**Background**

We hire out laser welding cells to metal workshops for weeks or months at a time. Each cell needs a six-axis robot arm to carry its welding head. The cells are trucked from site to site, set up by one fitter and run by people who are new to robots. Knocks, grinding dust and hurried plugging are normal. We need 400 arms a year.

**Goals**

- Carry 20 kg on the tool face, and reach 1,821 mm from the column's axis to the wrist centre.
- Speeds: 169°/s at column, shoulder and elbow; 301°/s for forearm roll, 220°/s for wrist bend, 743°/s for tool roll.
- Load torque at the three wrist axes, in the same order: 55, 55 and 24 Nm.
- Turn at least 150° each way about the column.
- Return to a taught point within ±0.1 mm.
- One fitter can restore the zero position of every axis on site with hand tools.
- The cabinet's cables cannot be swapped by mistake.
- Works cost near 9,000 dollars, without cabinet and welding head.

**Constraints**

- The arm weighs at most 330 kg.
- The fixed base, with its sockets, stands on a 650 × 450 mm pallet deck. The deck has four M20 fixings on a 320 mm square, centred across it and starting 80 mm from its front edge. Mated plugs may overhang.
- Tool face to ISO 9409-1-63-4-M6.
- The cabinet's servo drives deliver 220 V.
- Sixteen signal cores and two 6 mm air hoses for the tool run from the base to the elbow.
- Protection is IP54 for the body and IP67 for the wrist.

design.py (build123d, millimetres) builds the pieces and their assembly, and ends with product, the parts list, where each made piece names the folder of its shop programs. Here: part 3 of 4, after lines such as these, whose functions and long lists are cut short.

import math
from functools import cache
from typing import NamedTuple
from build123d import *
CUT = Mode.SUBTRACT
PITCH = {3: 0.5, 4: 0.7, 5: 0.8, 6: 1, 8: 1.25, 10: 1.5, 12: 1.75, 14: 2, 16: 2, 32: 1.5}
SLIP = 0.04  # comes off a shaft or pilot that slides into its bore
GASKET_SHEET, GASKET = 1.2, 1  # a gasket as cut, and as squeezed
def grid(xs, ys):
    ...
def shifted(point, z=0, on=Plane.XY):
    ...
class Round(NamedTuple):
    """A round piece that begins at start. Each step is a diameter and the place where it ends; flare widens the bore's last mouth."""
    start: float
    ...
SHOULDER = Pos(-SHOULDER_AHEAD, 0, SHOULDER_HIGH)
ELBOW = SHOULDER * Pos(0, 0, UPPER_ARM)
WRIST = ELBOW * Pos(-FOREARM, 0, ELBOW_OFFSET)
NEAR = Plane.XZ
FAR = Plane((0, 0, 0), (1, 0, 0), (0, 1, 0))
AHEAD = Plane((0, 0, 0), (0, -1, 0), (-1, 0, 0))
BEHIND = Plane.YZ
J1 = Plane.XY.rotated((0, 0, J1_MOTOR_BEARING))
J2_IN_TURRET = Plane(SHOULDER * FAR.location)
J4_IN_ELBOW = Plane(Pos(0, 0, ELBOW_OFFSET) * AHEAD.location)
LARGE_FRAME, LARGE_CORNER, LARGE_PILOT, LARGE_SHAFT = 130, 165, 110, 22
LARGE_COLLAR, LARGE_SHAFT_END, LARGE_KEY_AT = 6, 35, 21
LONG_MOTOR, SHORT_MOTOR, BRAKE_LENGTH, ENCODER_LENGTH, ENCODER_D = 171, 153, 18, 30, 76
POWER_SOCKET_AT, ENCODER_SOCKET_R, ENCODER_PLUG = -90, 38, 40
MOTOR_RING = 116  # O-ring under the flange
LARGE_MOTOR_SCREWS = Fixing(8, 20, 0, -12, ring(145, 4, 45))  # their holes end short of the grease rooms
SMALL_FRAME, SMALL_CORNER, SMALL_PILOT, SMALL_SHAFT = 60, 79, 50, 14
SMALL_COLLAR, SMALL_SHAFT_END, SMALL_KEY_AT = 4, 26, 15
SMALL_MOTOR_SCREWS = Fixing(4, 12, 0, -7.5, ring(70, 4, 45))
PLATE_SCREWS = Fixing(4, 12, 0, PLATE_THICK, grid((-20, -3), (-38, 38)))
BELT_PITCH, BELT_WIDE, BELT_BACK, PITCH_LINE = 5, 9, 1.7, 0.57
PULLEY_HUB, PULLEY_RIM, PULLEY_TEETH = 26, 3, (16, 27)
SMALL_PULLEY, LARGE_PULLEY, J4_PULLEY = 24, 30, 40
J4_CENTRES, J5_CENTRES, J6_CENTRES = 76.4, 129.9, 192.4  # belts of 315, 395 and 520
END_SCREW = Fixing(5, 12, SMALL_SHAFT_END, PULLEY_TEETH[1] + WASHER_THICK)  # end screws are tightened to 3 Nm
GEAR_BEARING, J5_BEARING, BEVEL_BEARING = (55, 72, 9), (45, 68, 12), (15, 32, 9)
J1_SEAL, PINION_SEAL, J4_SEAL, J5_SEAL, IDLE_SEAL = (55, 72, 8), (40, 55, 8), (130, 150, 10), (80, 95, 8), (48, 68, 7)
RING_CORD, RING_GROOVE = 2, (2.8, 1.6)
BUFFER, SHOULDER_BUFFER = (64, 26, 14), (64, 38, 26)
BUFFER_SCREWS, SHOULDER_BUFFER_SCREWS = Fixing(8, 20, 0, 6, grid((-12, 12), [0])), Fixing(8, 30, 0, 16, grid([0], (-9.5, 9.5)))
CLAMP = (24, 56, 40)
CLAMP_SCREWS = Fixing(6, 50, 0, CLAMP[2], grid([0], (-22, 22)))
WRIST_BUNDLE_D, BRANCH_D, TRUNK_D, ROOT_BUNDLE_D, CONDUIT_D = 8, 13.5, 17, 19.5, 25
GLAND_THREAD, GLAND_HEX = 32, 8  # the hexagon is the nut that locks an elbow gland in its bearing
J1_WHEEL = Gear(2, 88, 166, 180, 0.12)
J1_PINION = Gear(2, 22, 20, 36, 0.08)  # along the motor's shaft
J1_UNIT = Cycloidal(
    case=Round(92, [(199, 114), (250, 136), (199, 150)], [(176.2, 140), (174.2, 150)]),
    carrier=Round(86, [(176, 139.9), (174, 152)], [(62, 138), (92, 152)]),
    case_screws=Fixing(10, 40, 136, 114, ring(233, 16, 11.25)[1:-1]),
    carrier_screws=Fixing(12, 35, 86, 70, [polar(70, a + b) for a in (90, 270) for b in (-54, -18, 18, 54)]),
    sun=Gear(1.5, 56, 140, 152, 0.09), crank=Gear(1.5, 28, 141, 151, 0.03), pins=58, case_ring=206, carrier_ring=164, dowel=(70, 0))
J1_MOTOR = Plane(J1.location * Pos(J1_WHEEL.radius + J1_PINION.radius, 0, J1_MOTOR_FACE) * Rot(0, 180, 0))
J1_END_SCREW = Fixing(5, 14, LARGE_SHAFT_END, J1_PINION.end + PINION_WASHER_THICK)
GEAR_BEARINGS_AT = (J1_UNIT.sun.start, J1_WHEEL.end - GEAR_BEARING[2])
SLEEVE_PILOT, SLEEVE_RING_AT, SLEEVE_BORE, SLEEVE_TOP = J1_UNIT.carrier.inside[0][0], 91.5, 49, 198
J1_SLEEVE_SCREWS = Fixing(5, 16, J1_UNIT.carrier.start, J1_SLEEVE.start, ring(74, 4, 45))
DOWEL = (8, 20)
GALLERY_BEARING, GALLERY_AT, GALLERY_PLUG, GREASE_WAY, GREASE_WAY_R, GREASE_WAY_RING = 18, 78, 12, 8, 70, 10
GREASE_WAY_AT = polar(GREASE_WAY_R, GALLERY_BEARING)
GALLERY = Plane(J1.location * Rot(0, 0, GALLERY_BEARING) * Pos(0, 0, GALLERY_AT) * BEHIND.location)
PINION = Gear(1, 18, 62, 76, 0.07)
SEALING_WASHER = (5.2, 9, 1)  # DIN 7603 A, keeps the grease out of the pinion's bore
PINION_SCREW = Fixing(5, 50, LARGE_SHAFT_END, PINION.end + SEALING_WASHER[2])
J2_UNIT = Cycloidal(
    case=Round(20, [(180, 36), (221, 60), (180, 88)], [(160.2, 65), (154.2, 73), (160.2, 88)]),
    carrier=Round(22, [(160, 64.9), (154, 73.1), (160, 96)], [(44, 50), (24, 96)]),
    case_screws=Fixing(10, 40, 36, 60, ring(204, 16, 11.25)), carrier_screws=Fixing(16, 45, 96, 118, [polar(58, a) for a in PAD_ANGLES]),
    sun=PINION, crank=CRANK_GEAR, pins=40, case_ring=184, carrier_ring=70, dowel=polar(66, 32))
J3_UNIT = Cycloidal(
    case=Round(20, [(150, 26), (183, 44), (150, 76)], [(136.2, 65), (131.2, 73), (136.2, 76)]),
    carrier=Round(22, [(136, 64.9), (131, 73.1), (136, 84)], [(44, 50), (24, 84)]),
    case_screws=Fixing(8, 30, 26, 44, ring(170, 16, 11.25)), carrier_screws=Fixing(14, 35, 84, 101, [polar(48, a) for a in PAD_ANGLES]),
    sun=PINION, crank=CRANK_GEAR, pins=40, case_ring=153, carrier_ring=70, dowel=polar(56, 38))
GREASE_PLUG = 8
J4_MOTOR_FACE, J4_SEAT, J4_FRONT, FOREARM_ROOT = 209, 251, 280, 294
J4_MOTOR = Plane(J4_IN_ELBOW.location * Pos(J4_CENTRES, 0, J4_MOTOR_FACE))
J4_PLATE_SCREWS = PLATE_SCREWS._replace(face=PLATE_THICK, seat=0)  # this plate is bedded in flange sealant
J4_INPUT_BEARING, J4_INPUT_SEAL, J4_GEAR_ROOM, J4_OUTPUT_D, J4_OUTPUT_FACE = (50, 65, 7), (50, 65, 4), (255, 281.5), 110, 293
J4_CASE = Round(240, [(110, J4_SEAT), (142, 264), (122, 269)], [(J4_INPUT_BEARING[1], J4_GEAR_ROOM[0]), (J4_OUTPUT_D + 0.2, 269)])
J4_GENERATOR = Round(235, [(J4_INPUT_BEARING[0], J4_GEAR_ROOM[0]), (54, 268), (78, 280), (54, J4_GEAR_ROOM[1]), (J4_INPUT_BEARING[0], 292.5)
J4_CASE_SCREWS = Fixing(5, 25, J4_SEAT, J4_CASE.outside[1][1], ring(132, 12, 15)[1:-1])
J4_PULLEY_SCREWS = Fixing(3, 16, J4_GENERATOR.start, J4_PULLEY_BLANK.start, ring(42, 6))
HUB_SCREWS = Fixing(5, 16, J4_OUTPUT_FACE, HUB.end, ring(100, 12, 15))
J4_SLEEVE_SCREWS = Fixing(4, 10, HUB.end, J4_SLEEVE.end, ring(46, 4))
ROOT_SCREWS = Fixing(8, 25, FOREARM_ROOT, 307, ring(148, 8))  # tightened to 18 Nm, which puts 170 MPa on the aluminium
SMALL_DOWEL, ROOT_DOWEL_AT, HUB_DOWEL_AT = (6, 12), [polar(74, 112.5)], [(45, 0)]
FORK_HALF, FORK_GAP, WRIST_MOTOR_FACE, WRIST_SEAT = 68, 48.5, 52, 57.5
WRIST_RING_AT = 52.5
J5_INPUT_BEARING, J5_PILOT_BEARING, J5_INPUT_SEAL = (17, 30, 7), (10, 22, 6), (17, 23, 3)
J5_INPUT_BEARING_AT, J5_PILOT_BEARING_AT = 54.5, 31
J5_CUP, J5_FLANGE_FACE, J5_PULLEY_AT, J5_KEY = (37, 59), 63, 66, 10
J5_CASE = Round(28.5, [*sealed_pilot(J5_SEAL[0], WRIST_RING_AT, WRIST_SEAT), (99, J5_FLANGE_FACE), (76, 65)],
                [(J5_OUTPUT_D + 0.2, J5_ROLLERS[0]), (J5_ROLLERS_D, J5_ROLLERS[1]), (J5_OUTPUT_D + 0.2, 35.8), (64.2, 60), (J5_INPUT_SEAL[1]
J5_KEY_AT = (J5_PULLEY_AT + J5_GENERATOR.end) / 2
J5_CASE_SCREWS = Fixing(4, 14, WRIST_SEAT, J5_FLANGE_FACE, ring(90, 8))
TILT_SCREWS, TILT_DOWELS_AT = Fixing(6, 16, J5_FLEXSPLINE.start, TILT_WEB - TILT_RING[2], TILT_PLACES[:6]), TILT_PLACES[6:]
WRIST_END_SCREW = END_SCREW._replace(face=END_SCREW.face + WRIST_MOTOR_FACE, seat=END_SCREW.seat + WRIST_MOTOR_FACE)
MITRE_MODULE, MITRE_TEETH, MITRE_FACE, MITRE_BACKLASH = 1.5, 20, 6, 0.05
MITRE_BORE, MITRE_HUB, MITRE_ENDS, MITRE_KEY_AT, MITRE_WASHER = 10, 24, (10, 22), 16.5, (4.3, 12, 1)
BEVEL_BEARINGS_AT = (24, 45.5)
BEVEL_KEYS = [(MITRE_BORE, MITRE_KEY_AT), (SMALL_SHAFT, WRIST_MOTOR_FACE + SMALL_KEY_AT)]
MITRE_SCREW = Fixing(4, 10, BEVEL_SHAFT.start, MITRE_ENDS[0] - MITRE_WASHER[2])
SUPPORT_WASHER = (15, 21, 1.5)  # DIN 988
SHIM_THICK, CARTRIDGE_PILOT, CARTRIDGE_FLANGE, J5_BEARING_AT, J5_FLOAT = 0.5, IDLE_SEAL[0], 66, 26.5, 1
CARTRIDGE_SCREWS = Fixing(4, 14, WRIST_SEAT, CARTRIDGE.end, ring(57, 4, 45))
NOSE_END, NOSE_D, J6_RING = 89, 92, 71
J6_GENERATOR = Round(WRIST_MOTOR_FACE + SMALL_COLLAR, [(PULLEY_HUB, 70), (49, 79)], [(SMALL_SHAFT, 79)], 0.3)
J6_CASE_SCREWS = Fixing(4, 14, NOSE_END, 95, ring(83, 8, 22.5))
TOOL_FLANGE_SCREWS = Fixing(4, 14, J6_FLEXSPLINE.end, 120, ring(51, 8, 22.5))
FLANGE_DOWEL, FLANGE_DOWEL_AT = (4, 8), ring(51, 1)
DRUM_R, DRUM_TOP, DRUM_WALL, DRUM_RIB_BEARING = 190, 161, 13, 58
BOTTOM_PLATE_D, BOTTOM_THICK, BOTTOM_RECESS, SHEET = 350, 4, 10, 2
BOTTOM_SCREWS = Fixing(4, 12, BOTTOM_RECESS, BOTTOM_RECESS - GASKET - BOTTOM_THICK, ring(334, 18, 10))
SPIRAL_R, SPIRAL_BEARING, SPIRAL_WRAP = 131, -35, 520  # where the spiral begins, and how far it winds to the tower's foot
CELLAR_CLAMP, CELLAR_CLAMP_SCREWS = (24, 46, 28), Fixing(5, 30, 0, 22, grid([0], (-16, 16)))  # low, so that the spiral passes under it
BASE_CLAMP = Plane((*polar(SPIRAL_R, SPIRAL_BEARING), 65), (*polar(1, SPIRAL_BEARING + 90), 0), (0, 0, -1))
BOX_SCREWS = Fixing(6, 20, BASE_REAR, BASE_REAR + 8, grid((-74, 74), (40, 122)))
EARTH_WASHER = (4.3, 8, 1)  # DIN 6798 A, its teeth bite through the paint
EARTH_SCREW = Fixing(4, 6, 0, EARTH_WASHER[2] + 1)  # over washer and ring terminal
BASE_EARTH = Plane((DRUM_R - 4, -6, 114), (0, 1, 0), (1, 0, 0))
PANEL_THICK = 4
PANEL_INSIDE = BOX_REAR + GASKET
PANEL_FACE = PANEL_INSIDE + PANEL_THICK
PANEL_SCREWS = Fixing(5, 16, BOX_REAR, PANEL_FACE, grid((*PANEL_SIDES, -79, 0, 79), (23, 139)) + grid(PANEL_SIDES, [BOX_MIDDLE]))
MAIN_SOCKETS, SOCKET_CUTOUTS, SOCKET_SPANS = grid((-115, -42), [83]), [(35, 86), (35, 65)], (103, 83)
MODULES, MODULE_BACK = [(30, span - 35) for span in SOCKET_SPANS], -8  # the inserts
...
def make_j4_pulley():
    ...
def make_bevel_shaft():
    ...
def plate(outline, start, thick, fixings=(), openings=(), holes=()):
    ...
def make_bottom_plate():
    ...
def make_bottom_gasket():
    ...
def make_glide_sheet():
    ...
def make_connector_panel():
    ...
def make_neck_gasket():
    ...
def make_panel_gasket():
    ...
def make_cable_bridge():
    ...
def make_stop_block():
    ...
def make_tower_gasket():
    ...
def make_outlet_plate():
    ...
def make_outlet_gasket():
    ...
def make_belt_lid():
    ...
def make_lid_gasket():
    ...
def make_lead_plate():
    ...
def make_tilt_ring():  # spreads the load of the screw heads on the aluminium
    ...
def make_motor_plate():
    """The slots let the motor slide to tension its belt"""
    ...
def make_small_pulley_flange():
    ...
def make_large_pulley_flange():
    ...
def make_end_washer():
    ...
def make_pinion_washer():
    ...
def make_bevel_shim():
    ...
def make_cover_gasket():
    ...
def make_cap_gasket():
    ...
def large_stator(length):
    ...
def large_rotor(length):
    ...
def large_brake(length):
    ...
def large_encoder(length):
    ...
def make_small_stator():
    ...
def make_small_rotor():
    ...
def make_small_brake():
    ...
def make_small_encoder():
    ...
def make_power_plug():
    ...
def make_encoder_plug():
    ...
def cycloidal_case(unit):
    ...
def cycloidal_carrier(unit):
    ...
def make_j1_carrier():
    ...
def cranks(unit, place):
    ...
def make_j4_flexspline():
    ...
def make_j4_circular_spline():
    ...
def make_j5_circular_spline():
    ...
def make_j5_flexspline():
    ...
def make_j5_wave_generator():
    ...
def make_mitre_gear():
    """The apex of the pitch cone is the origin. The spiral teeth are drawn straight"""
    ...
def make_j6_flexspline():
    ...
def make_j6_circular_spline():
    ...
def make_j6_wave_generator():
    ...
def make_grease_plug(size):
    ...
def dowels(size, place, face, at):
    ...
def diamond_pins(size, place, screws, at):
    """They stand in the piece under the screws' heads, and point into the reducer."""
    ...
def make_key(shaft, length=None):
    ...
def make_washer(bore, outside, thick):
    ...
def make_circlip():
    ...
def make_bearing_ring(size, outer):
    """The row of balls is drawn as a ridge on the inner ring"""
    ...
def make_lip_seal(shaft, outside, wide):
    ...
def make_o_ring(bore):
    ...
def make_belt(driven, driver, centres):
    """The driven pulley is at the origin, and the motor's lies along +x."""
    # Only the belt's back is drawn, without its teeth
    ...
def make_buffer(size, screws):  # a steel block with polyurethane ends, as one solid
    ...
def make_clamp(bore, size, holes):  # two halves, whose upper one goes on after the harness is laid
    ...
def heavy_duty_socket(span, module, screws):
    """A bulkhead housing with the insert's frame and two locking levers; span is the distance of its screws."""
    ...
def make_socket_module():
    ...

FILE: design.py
def make_encoder_module():
    with BuildPart() as module:
        prism(centred(*MODULES[1]), MODULE_BACK, 35)
        prism(circles(2, grid(range(-10, 11, 4), range(-18, 19, 6))), 30, 35, mode=CUT)
    return module.part


def make_user_socket():
    with BuildPart() as socket:
        prism(centred(29, 29, 3), 0, USER_SOCKET_SCREWS.seat)
        turned(Round(-6, [(USER_SOCKET_D, 13)], [(0, 4), (17, 13)]))
        drilled(USER_SOCKET_SCREWS.cleared())
    return socket.part


def hex_fitting(body, across_flats, high):
    with BuildPart() as fitting:
        with BuildSketch():
            RegularPolygon(across_flats / 2, 6, major_radius=False)
            Circle(body.outside[0][0] / 2 - 0.5, mode=CUT)
        extrude(amount=high)
        turned(body)
    return fitting.part


def make_air_coupling():
    return hex_fitting(AIR_UNION, AIR_HEX, 6)


def make_coupling_nut():
    with BuildPart() as nut:
        with BuildSketch():
            RegularPolygon(AIR_HEX / 2, 6, major_radius=False)
            Circle(AIR_THREAD / 2, mode=CUT)
        extrude(amount=AIR_NUT)
    return nut.part


def make_gland(size):
    with BuildPart() as gland:
        add(hex_fitting(Round(-12, [(GLAND_THREAD, GLAND_HEX)], [(size.throat, GLAND_HEX)], 0), 41, GLAND_HEX))
        with BuildSketch(Plane.XY.offset(GLAND_HEX)):
            Circle(GLAND_THREAD / 2 + 0.5)
            Circle(GLAND_THREAD / 2 - 2.5, mode=CUT)
        revolve(axis=Axis((size.bend, 0, GLAND_HEX), (0, 1, 0)), revolution_arc=90)
        turned(Round(0, [(36, size.nut)], [(size.grip, size.nut)]), shifted((0, GLAND_HEX + size.bend), size.bend, BEHIND))
    return gland.part


def make_board_spacer():
    return hex_fitting(Round(-PANEL_THICK, [(3, 0), (5, BOARD_SPACER)], [(0, 2), (3, BOARD_SPACER)], 0), 5.5, 2)


@cache
def make_grommet(bore, groove, outside, wall, nose=0):
    top = wall + 3
    with BuildPart() as grommet:
        turned(Round(-2, [(groove + 2, 0), (groove, wall), (outside, top)], [(bore, top)]))
        if nose:  # a bell mouth round the ends of the conduits
            turned([(bore, top), (groove / 2 + 1, top), (groove / 2, top + nose), (groove / 2 - 2, top + nose)])
    return grommet.part


def make_battery_pack():
    with BuildPart() as pack:
        prism(centred(*BATTERY[:2], 3), 0, BATTERY[2])
        prism(centred(BATTERY[0] + 18, 10, 3), 0, BATTERY_SCREWS.seat)
        drilled(BATTERY_SCREWS.cleared())
    return pack.part


def make_backup_board():
    return plate(centred(*BOARD[:2], BOARD[3]), 0, BOARD[2], openings=[circles(3.2, BOARD_SCREWS.at)])


# ---- Where things stand in the product
AT_J1, AT_J2, AT_J3 = J1.location, J2_IN_TURRET.location, ELBOW * FAR.location
AT_J4, AT_J5, AT_CROSS_SHAFT, AT_J6 = ELBOW * J4_IN_ELBOW.location, WRIST * FAR.location, WRIST * NEAR.location, WRIST * AHEAD.location
LARGE_MOTORS = [J1_MOTOR.location, AT_J2, AT_J3 * Rot(0, 0, 180)]
LARGE_STATORS = [LARGE_MOTORS[0] * Rot(0, 0, -90), *LARGE_MOTORS[1:]]
LARGE_ROTORS = [LARGE_MOTORS[0] * Rot(0, 0, 180 / J1_PINION.teeth), *LARGE_MOTORS[1:]]
LARGE_LENGTHS = [LONG_MOTOR, LONG_MOTOR, SHORT_MOTOR]
MOTOR_PLATES = [ELBOW * J4_MOTOR.location, WRIST * J5_MOTOR.location, WRIST * J6_MOTOR.location]
SMALL_MOTORS = [MOTOR_PLATES[0] * Rot(0, 0, -90), *MOTOR_PLATES[1:]]
BEVELS = [AT_CROSS_SHAFT, AT_J6 * Rot(0, 0, 90)]
MITRES = [BEVELS[0], BEVELS[1] * Rot(0, 0, 180 / MITRE_TEETH)]
BELTS = [MOTOR_PLATES[0] * Pos(-J4_CENTRES, 0), AT_J5 * Pos(0, 0, WRIST_MOTOR_FACE), AT_CROSS_SHAFT * Pos(0, 0, WRIST_MOTOR_FACE)]
SMALL_PULLEYS = [SMALL_MOTORS[1], BELTS[2], SMALL_MOTORS[0]]
SMALL_SHAFTS = [*SMALL_MOTORS, BELTS[2], MITRES[1] * Pos(0, 0, WRIST_MOTOR_FACE)]
UNITS = [(J1_UNIT, AT_J1), (J2_UNIT, AT_J2), (J3_UNIT, AT_J3)]
POWER_PLUGS = [motor * shifted((0, POWER_SOCKET_AT), LARGE_FRAME / 2 + 2, BEHIND).location * Rot(0, 0, turn)
               for motor, turn in zip(LARGE_STATORS, (0, 50, 0))]
ENCODER_PLUGS = [motor * shifted((0, 12 - length), ENCODER_SOCKET_R + 1, BEHIND).location for motor, length in zip(LARGE_MOTORS, LARGE_LENGTHS)]
AT_BOX, AT_CAP, AT_OUTLET = BEHIND.location, ELBOW * CAP.location, ELBOW * OUTLET.location
AT_INLET = ELBOW * INLET.location * Rot(0, 0, INLET_BEARING)
AT_FOOT = Pos(0, 0, TOWER.start) * Rot(0, 0, SPIRAL_BEARING - SPIRAL_WRAP) * Rot(180, 0, 0)
AT_SOCKETS = [AT_BOX * Pos(*point, PANEL_FACE) for point in MAIN_SOCKETS]
USER_SOCKETS = [AT_BOX * Pos(*PANEL_USER, PANEL_FACE), AT_CAP * Pos(*CAP_USER, CAP_LENGTH)]
AIR_SEATS = [*[AT_BOX * Pos(*point, PANEL_FACE) for point in PANEL_AIR], *[AT_CAP * Pos(*point, CAP_AIR_SEAT) for point in CAP_AIR]]
AIR_NUTS = [seat * Pos(0, 0, -wall - AIR_NUT) for seat, wall in zip(AIR_SEATS, 2 * [PANEL_THICK] + 2 * [CAP_AIR_SEAT + CAP_WALL - CAP_LENGTH])]
AIR_COUPLINGS = [seat * Pos(0, 0, AIR_WASHER[2]) for seat in AIR_SEATS]
AT_BOARD = AT_BOX * Pos(*BOARD_AT, PANEL_INSIDE - BOARD_SPACER) * Rot(0, 180, 0)
AT_BATTERY = AT_BOX * Pos(*BATTERY_AT, PANEL_INSIDE) * Rot(0, 180, 0)
EARTHS = [AT_BOX * PANEL_EARTH.location, BASE_EARTH.location, SHOULDER * ARM_EARTH.location, ELBOW * ELBOW_EARTH.location, WRIST * FOREARM_EARTH.location]
BUFFERS, AT_SHOULDER_BUFFER = [J1_BUFFER.location, SHOULDER * J3_BUFFER.location], SHOULDER * J2_BUFFER.location
TRUNK_CLAMPS = [TRUNK_CLAMP.location, *[SHOULDER * place.location for place in ARM_CLAMPS]]
FLIP = Rot(180, 0, 0)
GREASE_PLUGS = [*[AT_J1 * Pos(*point, TURRET_FLOOR) for point in J1_PORTS], AT_J2 * Pos(*J2_PORT[0], 1) * FLIP,
                *[place * Pos(0, 0, unit.carrier_screws.seat + PORT_BOSS[1]) for unit, place in UNITS[1:]], AT_J3 * Pos(*J3_PORT[0], 1) * FLIP,
                *[WRIST * port.offset(TILT_R - 1).location for port in MITRE_PORTS]]


def at(place, z):
    return place * Pos(0, 0, z)


def o_ring(place, bore, face, way):
    return at(place, face + way * RING_GROOVE[1] / 2) * make_o_ring(bore)


def pilot_ring(place, bore, z):
    return at(place, z) * make_o_ring(bore - RING_GROOVE[1] - RING_CORD)


if __name__ == "__main__":
    long_motor = [part(LONG_MOTOR) for part in (large_stator, large_rotor, large_brake, large_encoder)]
    small_motor = [make_small_stator(), make_small_rotor(), make_small_brake(), make_small_encoder()]

    pinion, bevel_shaft, cartridge, spacer = make_input_pinion(), make_bevel_shaft(), make_bevel_cartridge(), make_bearing_spacer()
    small_pulley, mitre_gear, motor_plate, shim = make_small_pulley(), make_mitre_gear(), make_motor_plate(), make_bevel_shim()
    small_flange, large_flange, end_washer = make_small_pulley_flange(), make_large_pulley_flange(), make_end_washer()
    cover, cover_gasket, buffer, grease_plug = make_fork_cover(), make_cover_gasket(), make_buffer(BUFFER, BUFFER_SCREWS), make_grease_plug(GREASE_PLUG)
    mitre_key, user_socket, board_spacer = make_key(MITRE_BORE), make_user_socket(), make_board_spacer()
    coupling, coupling_nut, trunk_clamp = make_air_coupling(), make_coupling_nut(), make_clamp(CONDUIT_D, CLAMP, CLAMP_SCREWS.cleared())
    power_plug, encoder_plug, large_key, small_key = make_power_plug(), make_encoder_plug(), make_key(LARGE_SHAFT), make_key(SMALL_SHAFT)
    j4_input_bearings = [at(AT_J4, J4_GEAR_ROOM[0]) * FLIP, at(AT_J4, J4_GEAR_ROOM[1])]
    gear_bearings = [at(AT_J1, z) for z in GEAR_BEARINGS_AT]
    bevel_bearings = [at(place, z) for place in BEVELS for z in BEVEL_BEARINGS_AT]
    belts = [at(place, PULLEY_TEETH[0] + 1) for place in BELTS]
    assembly = Compound(children=[
        Location() * make_base(),  # Base-1
        Location() * make_bottom_plate(),  # Bottom plate-1
        Location() * make_bottom_gasket(),  # Bottom gasket-1
        Location() * make_glide_sheet(),  # Glide sheet-1
        *BOTTOM_SCREWS.screws(Location()),  # Bottom screw
        AT_BOX * make_neck_gasket(),  # Neck gasket-1
        AT_BOX * make_connector_box(),  # Connector box-1
        *BOX_SCREWS.screws(AT_BOX),  # Box screw
        AT_BOX * make_panel_gasket(),  # Panel gasket-1
        AT_BOX * make_connector_panel(),  # Connector panel-1
        *PANEL_SCREWS.screws(AT_BOX),  # Panel screw
        AT_SOCKETS[0] * heavy_duty_socket(SOCKET_SPANS[0], MODULES[0], SOCKET_SCREWS[0]),  # Main socket-1
        AT_SOCKETS[0] * make_socket_module(),  # Socket module-1
        AT_SOCKETS[1] * heavy_duty_socket(SOCKET_SPANS[1], MODULES[1], SOCKET_SCREWS[1]),  # Encoder socket-1
        AT_SOCKETS[1] * make_encoder_module(),  # Encoder module-1
        *[screw for fixing, place in zip(SOCKET_SCREWS, AT_SOCKETS) for screw in fixing.screws(place)],  # Main socket screw
        *[place * user_socket for place in USER_SOCKETS],  # User socket
        *USER_SOCKET_SCREWS.screws(*USER_SOCKETS),  # User socket screw
        *[place * coupling for place in AIR_COUPLINGS],  # Air coupling
        *[place * make_washer(*AIR_WASHER) for place in AIR_SEATS],  # Coupling washer
        *[place * coupling_nut for place in AIR_NUTS],  # Coupling nut
        AT_BOARD * make_backup_board(),  # Backup board-1
        *[AT_BOARD * Pos(*point, -BOARD_SPACER) * board_spacer for point in BOARD_SCREWS.at],  # Board spacer
        *BOARD_SCREWS.screws(AT_BOARD),  # Board screw
        AT_BATTERY * make_battery_pack(),  # Battery pack-1
        *BATTERY_SCREWS.screws(AT_BATTERY),  # Battery screw
        *[place * make_washer(*EARTH_WASHER) for place in EARTHS],  # Earth lock washer
        *EARTH_SCREW.screws(*EARTHS),  # Earth screw

        AT_J1 * cycloidal_case(J1_UNIT),  # J1 reducer case-1
        AT_J1 * make_j1_carrier(),  # J1 reducer carrier-1
        *cranks(J1_UNIT, AT_J1),  # J1 crank gear
        *J1_UNIT.case_screws.screws(AT_J1),  # J1 case screw
        *J1_UNIT.carrier_screws.screws(AT_J1),  # J1 carrier screw
        o_ring(AT_J1, J1_UNIT.case_ring, J1_UNIT.case_screws.face, -1),  # J1 case O-ring-1
        o_ring(AT_J1, J1_UNIT.carrier_ring, J1_UNIT.carrier.start, 1),  # J1 carrier O-ring-1
        o_ring(AT_J1 * Pos(*GREASE_WAY_AT), GREASE_WAY_RING, J1_UNIT.carrier.start, 1),  # Gallery O-ring-1
        at(GALLERY.location, DRUM_R - 2) * make_grease_plug(GALLERY_PLUG),  # Gallery plug-1
        AT_J1 * make_j1_sleeve(),  # J1 sleeve-1
        *J1_SLEEVE_SCREWS.screws(AT_J1),  # J1 sleeve screw
        pilot_ring(AT_J1, SLEEVE_PILOT, SLEEVE_RING_AT),  # Sleeve O-ring-1
        AT_J1 * make_centre_gear(),  # Centre gear-1
        AT_J1 * make_centre_wheel(),  # Centre wheel-1
        *[place * make_bearing_ring(GEAR_BEARING, False) for place in gear_bearings],  # Gear bearing inner
        *[place * make_bearing_ring(GEAR_BEARING, True) for place in gear_bearings],  # Gear bearing outer
        AT_J1 * make_gear_spacer(),  # Gear spacer-1
        at(AT_J1, J1_WHEEL.end) * make_circlip(),  # Circlip-1
        at(AT_J1, J1_SEAL_TOP) * FLIP * make_lip_seal(*J1_SEAL),  # J1 seal-1
        LARGE_ROTORS[0] * make_j1_pinion(),  # J1 pinion-1
        at(LARGE_MOTORS[0], J1_PINION.end) * make_pinion_washer(),  # Pinion washer-1
        *J1_END_SCREW.screws(LARGE_MOTORS[0]),  # J1 end screw
        Location() * make_turret(),  # Turret-1
        AT_J1 * make_tower_gasket(),  # Tower gasket-1
        AT_J1 * make_cable_tower(),  # Cable tower-1
        *TOWER_SCREWS.screws(AT_J1),  # Tower screw
        at(AT_J1, TOWER_LIP[0]) * make_grommet(*TOWER_GROMMET, TOWER_LIP[1] - TOWER_LIP[0]),  # Tower grommet-1
        AT_FOOT * make_gland(FOOT_GLAND),  # Foot gland-1
        BRIDGE.location * make_cable_bridge(),  # Cable bridge-1
        *BRIDGE_SCREWS.screws(BRIDGE.location),  # Bridge screw

        *[place * long_motor[0] for place in LARGE_STATORS[:2]],  # Main motor stator
        *[place * long_motor[1] for place in LARGE_ROTORS[:2]],  # Main motor rotor
        *[place * long_motor[2] for place in LARGE_MOTORS[:2]],  # Main motor brake
        *[place * long_motor[3] for place in LARGE_MOTORS[:2]],  # Main motor encoder
        LARGE_MOTORS[2] * large_stator(SHORT_MOTOR),  # Elbow motor stator-1
        LARGE_MOTORS[2] * large_rotor(SHORT_MOTOR),  # Elbow motor rotor-1
        LARGE_MOTORS[2] * large_brake(SHORT_MOTOR),  # Elbow motor brake-1
        LARGE_MOTORS[2] * large_encoder(SHORT_MOTOR),  # Elbow motor encoder-1
        *LARGE_MOTOR_SCREWS.screws(*LARGE_MOTORS),  # Large motor screw
        *[o_ring(place, MOTOR_RING, 0, -1) for place in LARGE_MOTORS],  # Motor O-ring
        *[place * key_seat(LARGE_SHAFT, LARGE_KEY_AT).location * large_key for place in LARGE_ROTORS],  # Large key
        *[place * power_plug for place in POWER_PLUGS],  # Power plug
        *[place * encoder_plug for place in ENCODER_PLUGS],  # Encoder plug
        *[place * pinion for place in LARGE_MOTORS[1:]],  # Input pinion
        *[at(place, PINION.end) * make_washer(*SEALING_WASHER) for place in LARGE_MOTORS[1:]],  # Sealing washer
        *PINION_SCREW.screws(*LARGE_MOTORS[1:]),  # Pinion screw
        *[at(place, 7) * make_lip_seal(*PINION_SEAL) for place in LARGE_MOTORS[1:]],  # Pinion seal

        AT_J2 * cycloidal_case(J2_UNIT),  # J2 reducer case-1
        AT_J2 * cycloidal_carrier(J2_UNIT),  # J2 reducer carrier-1
        *cranks(J2_UNIT, AT_J2),  # J2 crank gear
        *J2_UNIT.case_screws.screws(AT_J2),  # J2 case screw
        *J2_UNIT.carrier_screws.screws(AT_J2),  # J2 carrier screw
        o_ring(AT_J2, J2_UNIT.case_ring, J2_UNIT.case_screws.face, 1),  # J2 case O-ring-1
        o_ring(AT_J2, J2_UNIT.carrier_ring, J2_UNIT.carrier.end, -1),  # J2 carrier O-ring-1
        SHOULDER * make_upper_arm(),  # Upper arm-1
        AT_J3 * cycloidal_case(J3_UNIT),  # J3 reducer case-1
        AT_J3 * cycloidal_carrier(J3_UNIT),  # J3 reducer carrier-1
        *cranks(J3_UNIT, AT_J3),  # J3 crank gear
        *J3_UNIT.case_screws.screws(AT_J3),  # J3 case screw
        *J3_UNIT.carrier_screws.screws(AT_J3),  # J3 carrier screw
        o_ring(AT_J3, J3_UNIT.case_ring, J3_UNIT.case_screws.face, 1),  # J3 case O-ring-1
        o_ring(AT_J3, J3_UNIT.carrier_ring, J3_UNIT.carrier.end, -1),  # J3 carrier O-ring-1
        *[pin for unit, place in UNITS for pin in diamond_pins(DOWEL, place, unit.carrier_screws, [unit.dowel])],  # Carrier dowel
        *[place * grease_plug for place in GREASE_PLUGS],  # Grease plug
        *[place * buffer for place in BUFFERS],  # Stop buffer
        *BUFFER_SCREWS.screws(*BUFFERS),  # Buffer screw
        AT_SHOULDER_BUFFER * make_buffer(SHOULDER_BUFFER, SHOULDER_BUFFER_SCREWS),  # Shoulder buffer-1
        *SHOULDER_BUFFER_SCREWS.screws(AT_SHOULDER_BUFFER),  # Shoulder buffer screw
        *dowels(STOP_DOWEL, J2_REAR_STOP.location, 0, STOP_DOWEL_AT),  # Stop dowel
        J2_REAR_STOP.location * make_stop_block(),  # Stop block-1
        *STOP_SCREWS.screws(J2_REAR_STOP.location),  # Stop screw
        BASE_CLAMP.location * make_clamp(ROOT_BUNDLE_D, CELLAR_CLAMP, CELLAR_CLAMP_SCREWS.cleared(sunk_from=CELLAR_CLAMP[2])),  # Cellar clamp-1
        *CELLAR_CLAMP_SCREWS.screws(BASE_CLAMP.location),  # Cellar clamp screw
        BRANCH_CLAMP.location * make_clamp(BRANCH_D, CLAMP, CLAMP_SCREWS.cleared()),  # Branch clamp-1
        *[place * trunk_clamp for place in TRUNK_CLAMPS],  # Trunk clamp
        *CLAMP_SCREWS.screws(BRANCH_CLAMP.location, *TRUNK_CLAMPS),  # Clamp screw

        ELBOW * make_elbow_housing(),  # Elbow housing-1
        AT_CAP * make_lead_plate(),  # Lead plate-1
        AT_CAP * Pos(*LEAD_AT) * make_grommet(*LEAD_GROMMET, SHEET),  # Lead grommet-1
        *LEAD_SCREWS.screws(AT_CAP),  # Lead plate screw
        AT_CAP * make_cap_gasket(),  # Cap gasket-1
        AT_CAP * make_rear_cap(),  # Rear cap-1
        *CAP_SCREWS.screws(AT_CAP),  # Cap screw
        AT_OUTLET * make_outlet_gasket(),  # Outlet gasket-1
        AT_OUTLET * make_outlet_plate(),  # Outlet plate-1
        at(AT_OUTLET, GASKET) * make_grommet(*GROMMET, SHEET, GROMMET_NOSE),  # Grommet-1
        BRIDGE.location * Pos(*BRIDGE_EYE, RIM) * make_grommet(*BRIDGE_GROMMET, SHEET),  # Bridge grommet-1
        *OUTLET_SCREWS.screws(AT_OUTLET),  # Outlet screw
        AT_INLET * make_gland(INLET_GLAND),  # Cable gland-1
        ELBOW * BELT_LID.location * make_lid_gasket(),  # Lid gasket-1
        ELBOW * BELT_LID.location * make_belt_lid(),  # Belt lid-1
        *BELT_LID_SCREWS.screws(ELBOW * BELT_LID.location),  # Belt lid screw
        AT_J4 * make_j4_flexspline(),  # J4 flexspline-1
        AT_J4 * make_j4_circular_spline(),  # J4 circular spline-1
        AT_J4 * turned_and_drilled(J4_GENERATOR, J4_PULLEY_SCREWS.tapped()),  # J4 wave generator-1
        *[place * make_bearing_ring(J4_INPUT_BEARING, False) for place in j4_input_bearings],  # J4 input bearing inner
        *[place * make_bearing_ring(J4_INPUT_BEARING, True) for place in j4_input_bearings],  # J4 input bearing outer
        *[place * make_lip_seal(*J4_INPUT_SEAL) for place in (at(AT_J4, J4_CASE.start), at(AT_J4, J4_OUTPUT_FACE) * FLIP)],  # J4 input seal
        *J4_CASE_SCREWS.screws(AT_J4),  # J4 case screw
        AT_J4 * make_j4_pulley(),  # J4 pulley-1
        *J4_PULLEY_SCREWS.screws(AT_J4),  # J4 pulley screw
        at(AT_J4, J4_FRONT) * FLIP * make_lip_seal(*J4_SEAL),  # J4 seal-1
        AT_J4 * make_forearm_hub(),  # Forearm hub-1
        *HUB_SCREWS.screws(AT_J4),  # Hub screw
        *diamond_pins(SMALL_DOWEL, AT_J4, HUB_SCREWS, HUB_DOWEL_AT),  # Hub dowel
        AT_J4 * make_j4_sleeve(),  # J4 sleeve-1
        AT_J4 * make_j4_liner(),  # J4 liner-1
        *J4_SLEEVE_SCREWS.screws(AT_J4),  # J4 sleeve screw

        *[place * small_motor[0] for place in SMALL_MOTORS],  # Wrist motor stator
        *[place * small_motor[1] for place in SMALL_MOTORS],  # Wrist motor rotor
        *[place * small_motor[2] for place in SMALL_MOTORS],  # Wrist motor brake
        *[place * small_motor[3] for place in SMALL_MOTORS],  # Wrist motor encoder
        *SMALL_MOTOR_SCREWS.screws(*SMALL_MOTORS),  # Wrist motor screw
        *[place * motor_plate for place in MOTOR_PLATES],  # Motor plate
        *J4_PLATE_SCREWS.screws(MOTOR_PLATES[0]),  # Motor plate screw
        *PLATE_SCREWS.screws(*MOTOR_PLATES[1:]),  # Motor plate screw
        *[place * key_seat(SMALL_SHAFT, SMALL_KEY_AT).location * small_key for place in SMALL_SHAFTS],  # Small key
        AT_J5 * key_seat(SMALL_SHAFT, J5_KEY_AT).location * make_key(SMALL_SHAFT, J5_KEY),  # J5 key-1
        *END_SCREW.screws(*SMALL_SHAFTS, BELTS[1]),  # End screw
        *[place * small_pulley for place in SMALL_PULLEYS],  # Small pulley
        SMALL_MOTORS[2] * make_large_pulley(),  # Large pulley-1
        BELTS[1] * make_j5_pulley(),  # J5 pulley-1
        *[at(place, PULLEY_TEETH[1]) * small_flange for place in SMALL_PULLEYS[:2]],  # Small pulley flange
        *[at(place, PULLEY_TEETH[1]) * large_flange for place in (BELTS[1], SMALL_MOTORS[2])],  # Large pulley flange
        at(SMALL_PULLEYS[2], PULLEY_TEETH[1]) * end_washer,  # End washer-1
        belts[0] * make_belt(J4_PULLEY, SMALL_PULLEY, J4_CENTRES),  # J4 belt-1
        belts[1] * make_belt(LARGE_PULLEY, SMALL_PULLEY, J5_CENTRES),  # J5 belt-1
        belts[2] * make_belt(SMALL_PULLEY, LARGE_PULLEY, J6_CENTRES),  # J6 belt-1

        WRIST * make_forearm(),  # Forearm-1
        at(WRIST * BEHIND.location, BULKHEAD + TUBE_WALL) * FLIP * make_grommet(*BULKHEAD_GROMMET, TUBE_WALL),  # Bulkhead grommet-1
        *ROOT_SCREWS.screws(AT_J4),  # Forearm screw
        *dowels(SMALL_DOWEL, AT_J4, FOREARM_ROOT, ROOT_DOWEL_AT),  # Forearm dowel
        *[place * cover_gasket for place in (AT_J5, AT_CROSS_SHAFT)],  # Cover gasket
        *[place * cover for place in (AT_J5, AT_CROSS_SHAFT)],  # Fork cover
        *COVER_SCREWS.screws(AT_J5, AT_CROSS_SHAFT),  # Cover screw
        AT_J5 * make_j5_circular_spline(),  # J5 circular spline-1
        AT_J5 * make_j5_flexspline(),  # J5 flexspline-1
        AT_J5 * make_j5_wave_generator(),  # J5 wave generator-1
        at(AT_J5, J5_INPUT_BEARING_AT) * make_bearing_ring(J5_INPUT_BEARING, False),  # J5 input bearing inner-1
        at(AT_J5, J5_INPUT_BEARING_AT) * make_bearing_ring(J5_INPUT_BEARING, True),  # J5 input bearing outer-1
        at(AT_J5, J5_PILOT_BEARING_AT) * make_bearing_ring(J5_PILOT_BEARING, False),  # J5 pilot bearing inner-1
        at(AT_J5, J5_PILOT_BEARING_AT) * make_bearing_ring(J5_PILOT_BEARING, True),  # J5 pilot bearing outer-1
        at(AT_J5, J5_CASE.end) * FLIP * make_lip_seal(*J5_INPUT_SEAL),  # J5 input seal-1
        pilot_ring(AT_J5, J5_SEAL[0], WRIST_RING_AT),  # J5 O-ring-1
        *J5_CASE_SCREWS.screws(AT_J5),  # J5 case screw
        WRIST * make_tilt_housing(),  # Tilt housing-1
        AT_J5 * make_tilt_ring(),  # Tilt ring-1
        *TILT_SCREWS.screws(AT_J5),  # Tilt screw
        *diamond_pins(SMALL_DOWEL, AT_J5, TILT_SCREWS, TILT_DOWELS_AT),  # Tilt dowel
        at(AT_J5, TILT_HALF) * FLIP * make_lip_seal(*J5_SEAL),  # J5 seal-1
        at(AT_CROSS_SHAFT, TILT_HALF) * FLIP * make_lip_seal(*IDLE_SEAL),  # J5 bearing seal-1
        at(AT_CROSS_SHAFT, J5_BEARING_AT) * make_bearing_ring(J5_BEARING, False),  # J5 bearing inner-1
        at(AT_CROSS_SHAFT, J5_BEARING_AT) * make_bearing_ring(J5_BEARING, True),  # J5 bearing outer-1
        *[place * bevel_shaft for place in MITRES],  # Bevel shaft
        *[place * mitre_gear for place in MITRES],  # Mitre gear
        *[place * key_seat(*BEVEL_KEYS[0]).location * mitre_key for place in MITRES],  # Mitre key
        *[at(place, MITRE_SCREW.seat) * make_washer(*MITRE_WASHER) for place in MITRES],  # Mitre washer
        *MITRE_SCREW.screws(*MITRES),  # Mitre screw
        *[place * cartridge for place in BEVELS],  # Bevel cartridge
        *[place * spacer for place in BEVELS],  # Bearing spacer
        *[place * make_bearing_ring(BEVEL_BEARING, False) for place in bevel_bearings],  # Bevel bearing inner
        *[place * make_bearing_ring(BEVEL_BEARING, True) for place in bevel_bearings],  # Bevel bearing outer
        *[at(place, BEVEL_BEARINGS_AT[1] + BEVEL_BEARING[2]) * make_washer(*SUPPORT_WASHER) for place in BEVELS],  # Support washer
        *[at(place, WRIST_SEAT) * shim for place in BEVELS],  # Bevel shim
        *[pilot_ring(place, CARTRIDGE_PILOT, WRIST_RING_AT) for place in BEVELS],  # Cartridge O-ring
        *CARTRIDGE_SCREWS.screws(*BEVELS),  # Cartridge screw
        AT_J6 * make_j6_circular_spline(),  # J6 circular spline-1
        AT_J6 * make_j6_flexspline(),  # J6 flexspline-1
        MITRES[1] * make_j6_wave_generator(),  # J6 wave generator-1
        at(AT_J6, J6_GENERATOR.end) * end_washer,  # End washer-2
        o_ring(AT_J6, J6_RING, NOSE_END, 1),  # J6 O-ring-1
        *J6_CASE_SCREWS.screws(AT_J6),  # J6 case screw

        AT_J6 * make_tool_flange(),  # Tool flange-1
        *diamond_pins(FLANGE_DOWEL, AT_J6, TOOL_FLANGE_SCREWS, FLANGE_DOWEL_AT),  # Flange dowel
        *TOOL_FLANGE_SCREWS.screws(AT_J6),  # Tool flange screw
    ])

    BLACK, MOTOR_BLACK = "#2b2e30 paint", "#1b1c1e paint"
    IRON, CAST_ALUMINIUM, GEAR_STEEL, SHEET_STEEL = "ductile iron", "aluminium A356", "case-hardening steel 16MnCr5", "mild steel S235"
    MAIN_MOTOR = "AC servo motor, 130 frame, 220 V 3 kW 11.5 Nm, to 4000 rpm, with sealed short shaft, 24 V brake and 17-bit absolute encoder"
    ELBOW_MOTOR = "AC servo motor, 130 frame, 220 V 1.5 kW 5.7 Nm, to 4000 rpm, with sealed short shaft, 24 V brake and 17-bit absolute encoder"
    WRIST_MOTOR = "AC servo motor, 60 frame, 220 V 400 W 1.27 Nm, to 6000 rpm, with 24 V brake and 17-bit absolute encoder"
    CYCLOIDALS = {"J1": ("hollow cycloidal reducer, size 100C, 980 Nm, with main bearings", J1_UNIT, 8200, 10900, 200),
                  "J2": ("cycloidal reducer, size 125N, 121:1, 1225 Nm, with main bearings", J2_UNIT, 4500, 8900, 230),
                  "J3": ("cycloidal reducer, size 60N, 121:1, 600 Nm, with main bearings", J3_UNIT, 2600, 5800, 230)}
    J4_REDUCER = "sealed hollow-shaft strain wave unit, hat type, size 32, 50:1, 99 Nm, with input bearings and a crossed-roller output for 580 Nm of tilt"
    J5_REDUCER = ("sealed strain wave gearhead, long cup, high torque, size 25, 80:1, 82 Nm, 178 Nm peak, with input shaft on two bearings "
                  "and a preloaded crossed-roller output for 120 Nm of tilt")
    J6_REDUCER = "strain wave reducer, size 20, 50:1, with crossed-roller output"
    MAIN_SOCKET = "heavy-duty bulkhead socket 16B, two levers, flange gasket, 40-pin male crimp insert 500 V 16 A with leading earth"
    ENCODER_SOCKET = "heavy-duty bulkhead socket 10B, two levers, flange gasket, 42-pin female crimp insert"
    UP, DOWN, TO_NEAR, TO_FAR, TO_FRONT, TO_REAR = [0, 0, 1], [0, 0, -1], [0, -1, 0], [0, 1, 0], [-1, 0, 0], [1, 0, 0]

    def made(material, finish, *names):
        return {name: {"folder": name.lower().replace(" ", "_"), "material": material, "finish": finish} for name in names}

    def bought(name, material, finish, grams, **more):
        return {"bought": name, "material": material, "finish": finish, "grams": grams, **more}

    def thread(male, d, pitch, start, end, on=Plane.XY):
        return {"male": male, "d": d, "pitch": pitch, "from": on.offset(start).origin, "to": on.offset(end).origin}

    def threads(*sets):
        return [thread(False, h.d, PITCH[h.d], h.mouth, h.end, shifted(point)) for holes in sets for h in holes for point in h.at]

    def large_motor(piece, name, length, grams):
        power, signal = shifted((0, POWER_SOCKET_AT), LARGE_FRAME / 2, BEHIND), shifted((0, 12 - length), ENCODER_SOCKET_R, BEHIND)
        return {f"{piece} stator": bought(name, "steel", MOTOR_BLACK, grams[0], threads=[thread(True, 17, 1, 2, 10, power)]),
                f"{piece} rotor": bought(name, "steel", "steel", grams[1], threads=threads(PINION_SCREW.tapped())),
                f"{piece} brake": bought(name, "steel", BLACK, 1500),
                f"{piece} encoder": bought(name, "aluminium", BLACK, 300, threads=[thread(True, 12, 1, 1, 8, signal)])}

    def bearing(piece, name, grams):
        return dict.fromkeys((f"{piece} inner", f"{piece} outer"), bought(name, "bearing steel 100Cr6", "steel", grams / 2))

    def grommet(size, grams):
        return bought("split sealing grommet with strain relief, {:g} bore, for a {} hole".format(*size), "rubber NBR", "black rubber", grams)

    def lip_seal(size, grams):
        return bought("rotary shaft lip seal DIN 3760 {}x{}x{} FKM".format(*size), "rubber FKM", "black rubber", grams)

    def diamond_pin(size, grams):
        d, length = size
        return bought(f"hardened diamond locating pin {d}x{length}, shank ground to p6, head {d - SLIP:g}", "bearing steel 100Cr6", "steel", grams)

    def point(place, x=0, y=0, z=0):
        return [round(v, 3) for v in (place * Pos(x, y, z)).position]

    def way(place, x=0, y=0, z=1):
        return [round(v, 4) for v in (place * Pos(x, y, z)).position - place.position]

    # All screws are class 12.9 and go in with threadlocker, which also seals the grease plugs and the threads through the fork's cheeks
    SCREWS = {
        "Bottom screw": BOTTOM_SCREWS, "Box screw": BOX_SCREWS, "Panel screw": PANEL_SCREWS, "Main socket screw": SOCKET_SCREWS[0],
        "User socket screw": USER_SOCKET_SCREWS, "Board screw": BOARD_SCREWS, "Battery screw": BATTERY_SCREWS, "Earth screw": EARTH_SCREW,
        **{f"{joint} case screw": unit.case_screws for joint, (_, unit, *_) in CYCLOIDALS.items()},
        **{f"{joint} carrier screw": unit.carrier_screws for joint, (_, unit, *_) in CYCLOIDALS.items()},
        "J1 sleeve screw": J1_SLEEVE_SCREWS, "J1 end screw": J1_END_SCREW, "Bridge screw": BRIDGE_SCREWS, "Large motor screw": LARGE_MOTOR_SCREWS,
        "Pinion screw": PINION_SCREW, "Buffer screw": BUFFER_SCREWS, "Clamp screw": CLAMP_SCREWS, "Cap screw": CAP_SCREWS,
        "Outlet screw": OUTLET_SCREWS, "Belt lid screw": BELT_LID_SCREWS, "J4 case screw": J4_CASE_SCREWS, "J4 pulley screw": J4_PULLEY_SCREWS,
        "Hub screw": HUB_SCREWS, "J4 sleeve screw": J4_SLEEVE_SCREWS, "Wrist motor screw": SMALL_MOTOR_SCREWS, "Motor plate screw": PLATE_SCREWS,
        "End screw": END_SCREW, "Forearm screw": ROOT_SCREWS, "Cover screw": COVER_SCREWS, "J5 case screw": J5_CASE_SCREWS, "Tilt screw": TILT_SCREWS,
        "Cartridge screw": CARTRIDGE_SCREWS, "J6 case screw": J6_CASE_SCREWS, "Tool flange screw": TOOL_FLANGE_SCREWS, "Stop screw": STOP_SCREWS,
        "Tower screw": TOWER_SCREWS, "Shoulder buffer screw": SHOULDER_BUFFER_SCREWS, "Lead plate screw": LEAD_SCREWS, "Mitre screw": MITRE_SCREW,
        "Cellar clamp screw": CELLAR_CLAMP_SCREWS}

    def copies(name, *numbers):
        return [f"{name}-{n}" for n in numbers]

    def screws(name, *sets):
        """The copies of the first set of these screws, or of the sets named."""
        count = len(SCREWS[name].at)
        return [f"{name}-{(n - 1) * count + k + 1}" for n in sets or [1] for k in range(count)]

    def motor_case(name, n):
        return [f"{name} {part}-{n}" for part in ("stator", "brake", "encoder")]

    def earth_stud(n):
        return [f"Earth lock washer-{n}", f"Earth screw-{n}"]

    def mitre(n):
        return [f"Mitre {part}-{n}" for part in ("key", "gear", "washer", "screw")]

    def rings(name, n=1):
        return [f"{name} inner-{n}", f"{name} outer-{n}"]

    pieces = {
        **made(IRON, BLACK, "Base", "Turret", "Upper arm", "Elbow housing"),
        **made(CAST_ALUMINIUM, BLACK, "Connector box", "Rear cap", "Forearm", "Fork cover", "Tilt housing"),
        **made(GEAR_STEEL, "steel", "J1 pinion", "Centre gear", "Centre wheel", "Input pinion"),
        **made("steel C45", "steel", "J1 sleeve", "J4 sleeve", "Bevel shaft", "Bevel cartridge", "Bearing spacer", "Gear spacer", "Tilt ring"),
        **made("steel C45", "blackened steel", "Forearm hub", "Tool flange", "Stop block"),
        **made("aluminium 6061-T6", "anodised aluminium", "Small pulley", "Large pulley", "J4 pulley", "J5 pulley"),
        **made("aluminium 6061-T6", BLACK, "Cable tower"), **made("acetal (POM)", "white plastic", "J4 liner", "Glide sheet"),
        **made(SHEET_STEEL, BLACK, "Bottom plate", "Connector panel", "Outlet plate", "Belt lid"),
        **made(SHEET_STEEL, "zinc steel", "Cable bridge", "Motor plate", "Lead plate"),
        **made("steel C45", "zinc steel", "Small pulley flange", "Large pulley flange", "End washer", "Pinion washer"),
        **made("brass C260", "brass", "Bevel shim"), **made("FR4", "green plastic", "Backup board"),
        **made("rubber NBR", "black rubber", "Neck gasket", "Panel gasket", "Cover gasket", "Cap gasket", "Tower gasket", "Outlet gasket", "Lid gasket",
               "Bottom gasket"),
        **{name: {"bought": f"ISO4762 M{fixing.size}x{fixing.length}", "finish": "blackened steel"} for name, fixing in SCREWS.items()},
        **large_motor("Main motor", MAIN_MOTOR, LONG_MOTOR, (7200, 2600)), **large_motor("Elbow motor", ELBOW_MOTOR, SHORT_MOTOR, (5200, 1900)),
        "Wrist motor stator": bought(WRIST_MOTOR, "steel", MOTOR_BLACK, 750),
        "Wrist motor rotor": bought(WRIST_MOTOR, "steel", "steel", 300, threads=threads(END_SCREW.tapped())),
        "Wrist motor brake": bought(WRIST_MOTOR, "steel", BLACK, 330), "Wrist motor encoder": bought(WRIST_MOTOR, "aluminium", MOTOR_BLACK, 120),
        **{f"{joint} {part}": piece for joint, (name, unit, case, carrier, crank) in CYCLOIDALS.items() for part, piece in {
            "reducer case": bought(name, "steel", "blackened steel", case), "crank gear": bought(name, "steel", "steel", crank),
            "reducer carrier": bought(name, "steel", "steel", carrier,
                                      threads=threads(unit.carrier_screws.tapped(), J1_SLEEVE_SCREWS.tapped() if unit is J1_UNIT else [])),
            "case O-ring": {"bought": f"ORING {unit.case_ring}x{RING_CORD}"},
            "carrier O-ring": {"bought": f"ORING {unit.carrier_ring}x{RING_CORD}"}}.items()},
        **{f"{name} O-ring": {"bought": f"ORING {bore}x{RING_CORD}"} for name, bore in (("Motor", MOTOR_RING), ("J6", J6_RING), ("Gallery", GREASE_WAY_RING))},
        **{f"{name} O-ring": {"bought": f"ORING {bore - 2 * RING_CORD}x{RING_CORD}"}
           for name, bore in (("Sleeve", SLEEVE_PILOT), ("J5", J5_SEAL[0]), ("Cartridge", CARTRIDGE_PILOT))},
        "J4 flexspline": bought(J4_REDUCER, "steel", "steel", 1400),
        "J4 circular spline": bought(J4_REDUCER, "steel", "steel", 1550, threads=threads(HUB_SCREWS.tapped())),
        "J4 wave generator": bought(J4_REDUCER, "steel", "steel", 750, threads=threads(J4_PULLEY_SCREWS.tapped())),
        **bearing("J4 input bearing", J4_REDUCER, 52), "J4 input seal": bought(J4_REDUCER, "rubber FKM", "black rubber", 8),
        "J5 circular spline": bought(J5_REDUCER, "steel", "blackened steel", 780),
        "J5 flexspline": bought(J5_REDUCER, "steel", "steel", 260, threads=threads(TILT_SCREWS.tapped(through=J5_CUP[0]))),
        "J5 wave generator": bought(J5_REDUCER, "steel", "steel", 210, threads=threads(WRIST_END_SCREW.tapped())),
        **bearing("J5 input bearing", J5_REDUCER, 18), **bearing("J5 pilot bearing", J5_REDUCER, 10),
        "J5 input seal": bought(J5_REDUCER, "rubber FKM", "black rubber", 1),
        "Mitre gear": bought("spiral mitre gear of a matched pair, module 1.5, 20 teeth, hardened and ground, bore 10 with keyway", "alloy steel 42CrMo4", "steel", 40),
        "J6 circular spline": bought(J6_REDUCER, "steel", "blackened steel", 560),
        "J6 flexspline": bought(J6_REDUCER, "steel", "steel", 300, threads=threads(TOOL_FLANGE_SCREWS.tapped())),
        "J6 wave generator": bought(J6_REDUCER, "steel", "steel", 120),
        **bearing("Gear bearing", "ball bearing 6811 C3, 55x72x9", 84), **bearing("J5 bearing", "ball bearing 6909-2RS C4, 45x68x12", 130),
        **bearing("Bevel bearing", "ball bearing 6002-2RS C3, 15x32x9", 30),
        "J1 seal": lip_seal(J1_SEAL, 22), "Pinion seal": lip_seal(PINION_SEAL, 15), "J4 seal": lip_seal(J4_SEAL, 55),
        "J5 seal": lip_seal(J5_SEAL, 28), "J5 bearing seal": lip_seal(IDLE_SEAL, 24),
        **{f"{joint} belt": bought(f"toothed belt HTD {length}-5M-{BELT_WIDE}", "rubber CR", "black rubber", round(length / 28))
           for joint, length in (("J4", 315), ("J5", 395), ("J6", 520))},
        "Large key": bought("parallel key DIN 6885 A 6x6x22", "steel C45", "steel", 6),
        "Small key": bought("parallel key DIN 6885 A 5x5x16", "steel C45", "steel", 3),
        "J5 key": bought("parallel key DIN 6885 A 5x5x10", "steel C45", "steel", 2),
        "Mitre key": bought("parallel key DIN 6885 A 3x3x8", "steel C45", "steel", 0.5),
        "Mitre washer": bought("large washer DIN 9021 4.3x12x1", "steel", "steel", 0.8),
        "Support washer": bought("support washer DIN 988 15x21x1.5", "spring steel", "steel", 2),
        "Earth lock washer": bought("serrated lock washer DIN 6798 A4.3", "spring steel", "zinc steel", 0.2),
        "Sealing washer": bought("copper sealing washer DIN 7603 A 5x9x1", "copper", "copper", 0.4),
        "Circlip": bought("circlip DIN 471 55x2", "spring steel", "blackened steel", 11, flexible=True),
        "Carrier dowel": diamond_pin(DOWEL, 6.2), "Flange dowel": diamond_pin(FLANGE_DOWEL, 0.6),
        **{f"{name} dowel": diamond_pin(SMALL_DOWEL, 2.1) for name in ("Hub", "Tilt")}, "Forearm dowel": {"bought": "ISO2338 {}x{}".format(*SMALL_DOWEL)},
        "Stop dowel": bought("hardened dowel pin ISO 8734 {}x{}".format(*STOP_DOWEL), "bearing steel 100Cr6", "steel", 26),
        **{f"{name} plug": {"bought": f"ISO4026 M{size}x{size}", "finish": "blackened steel"} for name, size in (("Grease", GREASE_PLUG), ("Gallery", GALLERY_PLUG))},
        **{name: bought("stop buffer {}x{}x{}, polyurethane on a tempered steel core with two spigots".format(*size), "steel", "black plastic", grams)
           for name, size, grams in (("Stop buffer", BUFFER, 100), ("Shoulder buffer", SHOULDER_BUFFER, 210))},
        **{name: bought(f"block cable clamp, bore {bore}", "PP", "black plastic", 35)
           for name, bore in (("Cellar clamp", ROOT_BUNDLE_D), ("Branch clamp", BRANCH_D), ("Trunk clamp", CONDUIT_D))},
        "Main socket": bought(MAIN_SOCKET, "aluminium", "dark grey paint", 250), "Socket module": bought(MAIN_SOCKET, "PC", "grey plastic", 80),
        "Encoder socket": bought(ENCODER_SOCKET, "aluminium", "dark grey paint", 200), "Encoder module": bought(ENCODER_SOCKET, "PC", "grey plastic", 55),
        "User socket": bought("16-pin flange socket, IP67", "zinc", "black paint", 30),
        "Air coupling": bought("bulkhead union M14x1, push-in at both ends for 6 mm hose", "brass", "nickel", 28,
                               threads=[thread(True, AIR_THREAD, AIR_PITCH, 0, AIR_UNION.outside[0][1])]),
        "Coupling nut": bought("lock nut M14x1", "brass", "nickel", 3, threads=[thread(False, AIR_THREAD, AIR_PITCH, 0, AIR_NUT)]),
        "Coupling washer": bought("nylon sealing washer 14x18x1", "PA6", "black plastic", 0.1),
        **{name: bought(f"elbow gland M32x1.5 with lock nut, for {grips}", "PA6", "black plastic", 45,
                        threads=[thread(True, GLAND_THREAD, PITCH[GLAND_THREAD], 0, -12)])
           for name, grips in (("Cable gland", "25 mm conduit"), ("Foot gland", "cable of 18 to 25 mm"))},
        "Grommet": grommet(GROMMET, 6), "Bridge grommet": grommet(BRIDGE_GROMMET, 6), "Bulkhead grommet": grommet(BULKHEAD_GROMMET, 9),
        "Tower grommet": grommet(TOWER_GROMMET, 25), "Lead grommet": grommet(LEAD_GROMMET, 3),
        "Power plug": bought("angled M17 power plug, 6-pin, 630 V 14 A", "zinc", MOTOR_BLACK, 60, threads=[thread(False, 17, 1, 0, 8)]),
        "Encoder plug": bought("M12 plug, 8-pin, screened", "zinc", MOTOR_BLACK, 15, threads=[thread(False, 12, 1, 0, 7)]),
        "Board spacer": bought("hex spacer M3x8, male and female", "brass", "brass", 1.2,
                               threads=[thread(True, 3, PITCH[3], 0, -PANEL_THICK), thread(False, 3, PITCH[3], BOARD_SPACER, 2)]),
        "Battery pack": bought("encoder battery pack, two ER14505 primary cells, 3.6 V, in a holder with leads", "ABS", "blue plastic", 55)}

    # Each belt is listed with the link that carries it, though it runs round its pulleys
    bodies = {
        "base": ["Base-1"],
        "turret": ["Turret-1", "J1 reducer case-1", "J1 case O-ring-1", "J1 seal-1", "Cable bridge-1", "J2 reducer case-1", "J2 case O-ring-1",
                   "Pinion seal-1", "Stop buffer-1", "Branch clamp-1", "Trunk clamp-1", *motor_case("Main motor", 1), *motor_case("Main motor", 2),
                   *copies("Motor O-ring", 1, 2), *copies("Power plug", 1, 2), *copies("Encoder plug", 1, 2), *copies("Grease plug", 1, 2, 3),
                   *screws("J1 case screw"), *screws("Bridge screw"), *screws("Large motor screw", 1, 2), *screws("J2 case screw"),
                   *screws("Buffer screw"), *screws("Clamp screw", 1, 2), "Stop block-1", "Stop dowel-1", *screws("Stop screw"), "Bridge grommet-1",
                   "Tower gasket-1", "Cable tower-1", "Tower grommet-1", "Foot gland-1", *screws("Tower screw")],
        "upper arm": ["Upper arm-1", "J2 reducer carrier-1", "J3 reducer carrier-1", "J2 carrier O-ring-1", "J3 carrier O-ring-1",
                      *copies("Carrier dowel", 2, 3), *copies("Grease plug", 4, 5), "Shoulder buffer-1", "Stop buffer-2", *copies("Trunk clamp", 2, 3),
                      *screws("J2 carrier screw"), *screws("J3 carrier screw"), *screws("Buffer screw", 2), *screws("Clamp screw", 3, 4),
                      *screws("Shoulder buffer screw"), *earth_stud(3)],
        "elbow": ["Elbow housing-1", "J3 reducer case-1", "J3 case O-ring-1", "Pinion seal-2", "Motor O-ring-3", "Power plug-3", "Encoder plug-3",
                  "Grease plug-6", "Cap gasket-1", "Rear cap-1", "User socket-2", "Outlet plate-1", "Grommet-1", "Cable gland-1", "Belt lid-1",
                  "J4 flexspline-1", "J4 seal-1", "Motor plate-1", "J4 belt-1", *copies("Air coupling", 3, 4),
                  *copies("Coupling washer", 3, 4), *copies("Coupling nut", 3, 4),
                  *motor_case("Elbow motor", 1), *motor_case("Wrist motor", 1), *screws("J3 case screw"), *screws("Large motor screw", 3),
                  *screws("Cap screw"), *screws("User socket screw", 2), *screws("Outlet screw"), *screws("Belt lid screw"), *screws("J4 case screw"),
                  *screws("Wrist motor screw"), *screws("Motor plate screw"), "J4 input bearing outer-1", "J4 input seal-1", "Outlet gasket-1",
                  "Lid gasket-1", "Lead plate-1", "Lead grommet-1", *screws("Lead plate screw"), *earth_stud(4)],
        "forearm": ["Forearm-1", "Bulkhead grommet-1", "Forearm hub-1", "Forearm dowel-1", "J4 circular spline-1", "J4 sleeve-1", "J4 liner-1",
                    "J5 circular spline-1", "J5 bearing inner-1", "Bevel cartridge-1", "Bevel shim-1", "J5 belt-1", "J6 belt-1", *copies("Bevel bearing outer", 1, 2),
                    *copies("Motor plate", 2, 3), *copies("Cover gasket", 1, 2), *copies("Fork cover", 1, 2), *motor_case("Wrist motor", 2),
                    *motor_case("Wrist motor", 3), *screws("Hub screw"), *screws("J4 sleeve screw"), *screws("Forearm screw"),
                    *screws("Wrist motor screw", 2, 3), *screws("Motor plate screw", 2, 3), *screws("Cover screw", 1, 2), *screws("J5 case screw"),
                    *screws("Cartridge screw"), "J5 O-ring-1", "Cartridge O-ring-1", "Hub dowel-1", "J4 input bearing outer-2", "J4 input seal-2",
                    "J5 input bearing outer-1", "J5 input seal-1", *earth_stud(5)],
        "wrist": ["Tilt housing-1", "J5 flexspline-1", "J5 seal-1", "J5 bearing seal-1", "J5 bearing outer-1", "Bevel cartridge-2", "Bevel shim-2",
                  "J6 circular spline-1", "J6 O-ring-1", *copies("Bevel bearing outer", 3, 4), *screws("Tilt screw"), *screws("Cartridge screw", 2),
                  *screws("J6 case screw"), "Cartridge O-ring-2", "J5 pilot bearing outer-1", "Tilt ring-1",
                  *copies("Tilt dowel", 1, 2), *copies("Grease plug", 7, 8)],
        "flange": ["Tool flange-1", "J6 flexspline-1", "Flange dowel-1", *screws("Tool flange screw")],
        **{f"{joint} crank {n}": [f"{joint} crank gear-{n}"] for joint in CYCLOIDALS for n in (1, 2)},
        "J1 centre gear": ["Centre gear-1", "Centre wheel-1", *copies("Gear bearing outer", 1, 2)],
        "J1 rotor": ["Main motor rotor-1", "Large key-1", "J1 pinion-1", "Pinion washer-1", "J1 end screw-1"],
        "J2 rotor": ["Main motor rotor-2", "Large key-2", "Input pinion-1", "Sealing washer-1", "Pinion screw-1"],
        "J3 rotor": ["Elbow motor rotor-1", "Large key-3", "Input pinion-2", "Sealing washer-2", "Pinion screw-2"],
        "J4 input": ["J4 wave generator-1", "J4 pulley-1", *screws("J4 pulley screw"), *copies("J4 input bearing inner", 1, 2)],
        "J4 rotor": ["Wrist motor rotor-1", "Small key-1", "End screw-1", "Small pulley-3", "End washer-1"],
        "J5 input": ["J5 wave generator-1", "J5 key-1", "End screw-6", "J5 pulley-1", "Large pulley flange-1", "J5 input bearing inner-1",
                     "J5 pilot bearing inner-1"],
        "J5 rotor": ["Wrist motor rotor-2", "Small key-2", "End screw-2", "Small pulley-1", "Small pulley flange-1"],
        "J6 input": ["J6 wave generator-1", "Bevel shaft-2", "Bearing spacer-2", "Support washer-2", "Small key-5", "End screw-5", "End washer-2",
                     *copies("Bevel bearing inner", 3, 4), *mitre(2)],
        "J6 cross shaft": ["Bevel shaft-1", "Bearing spacer-1", "Support washer-1", "Small key-4", "End screw-4", "Small pulley-2",
                           "Small pulley flange-2", *copies("Bevel bearing inner", 1, 2), *mitre(1)],
        "J6 rotor": ["Wrist motor rotor-3", "Small key-3", "End screw-3", "Large pulley-1", "Large pulley flange-2"]}

    def hinge(name, on, place, moves=None, travel=None):
        return {"name": name, "type": "hinge", "on": on, "moves": moves or name, "at": point(place), "axis": way(place),
                **({"range": travel} if travel else {})}
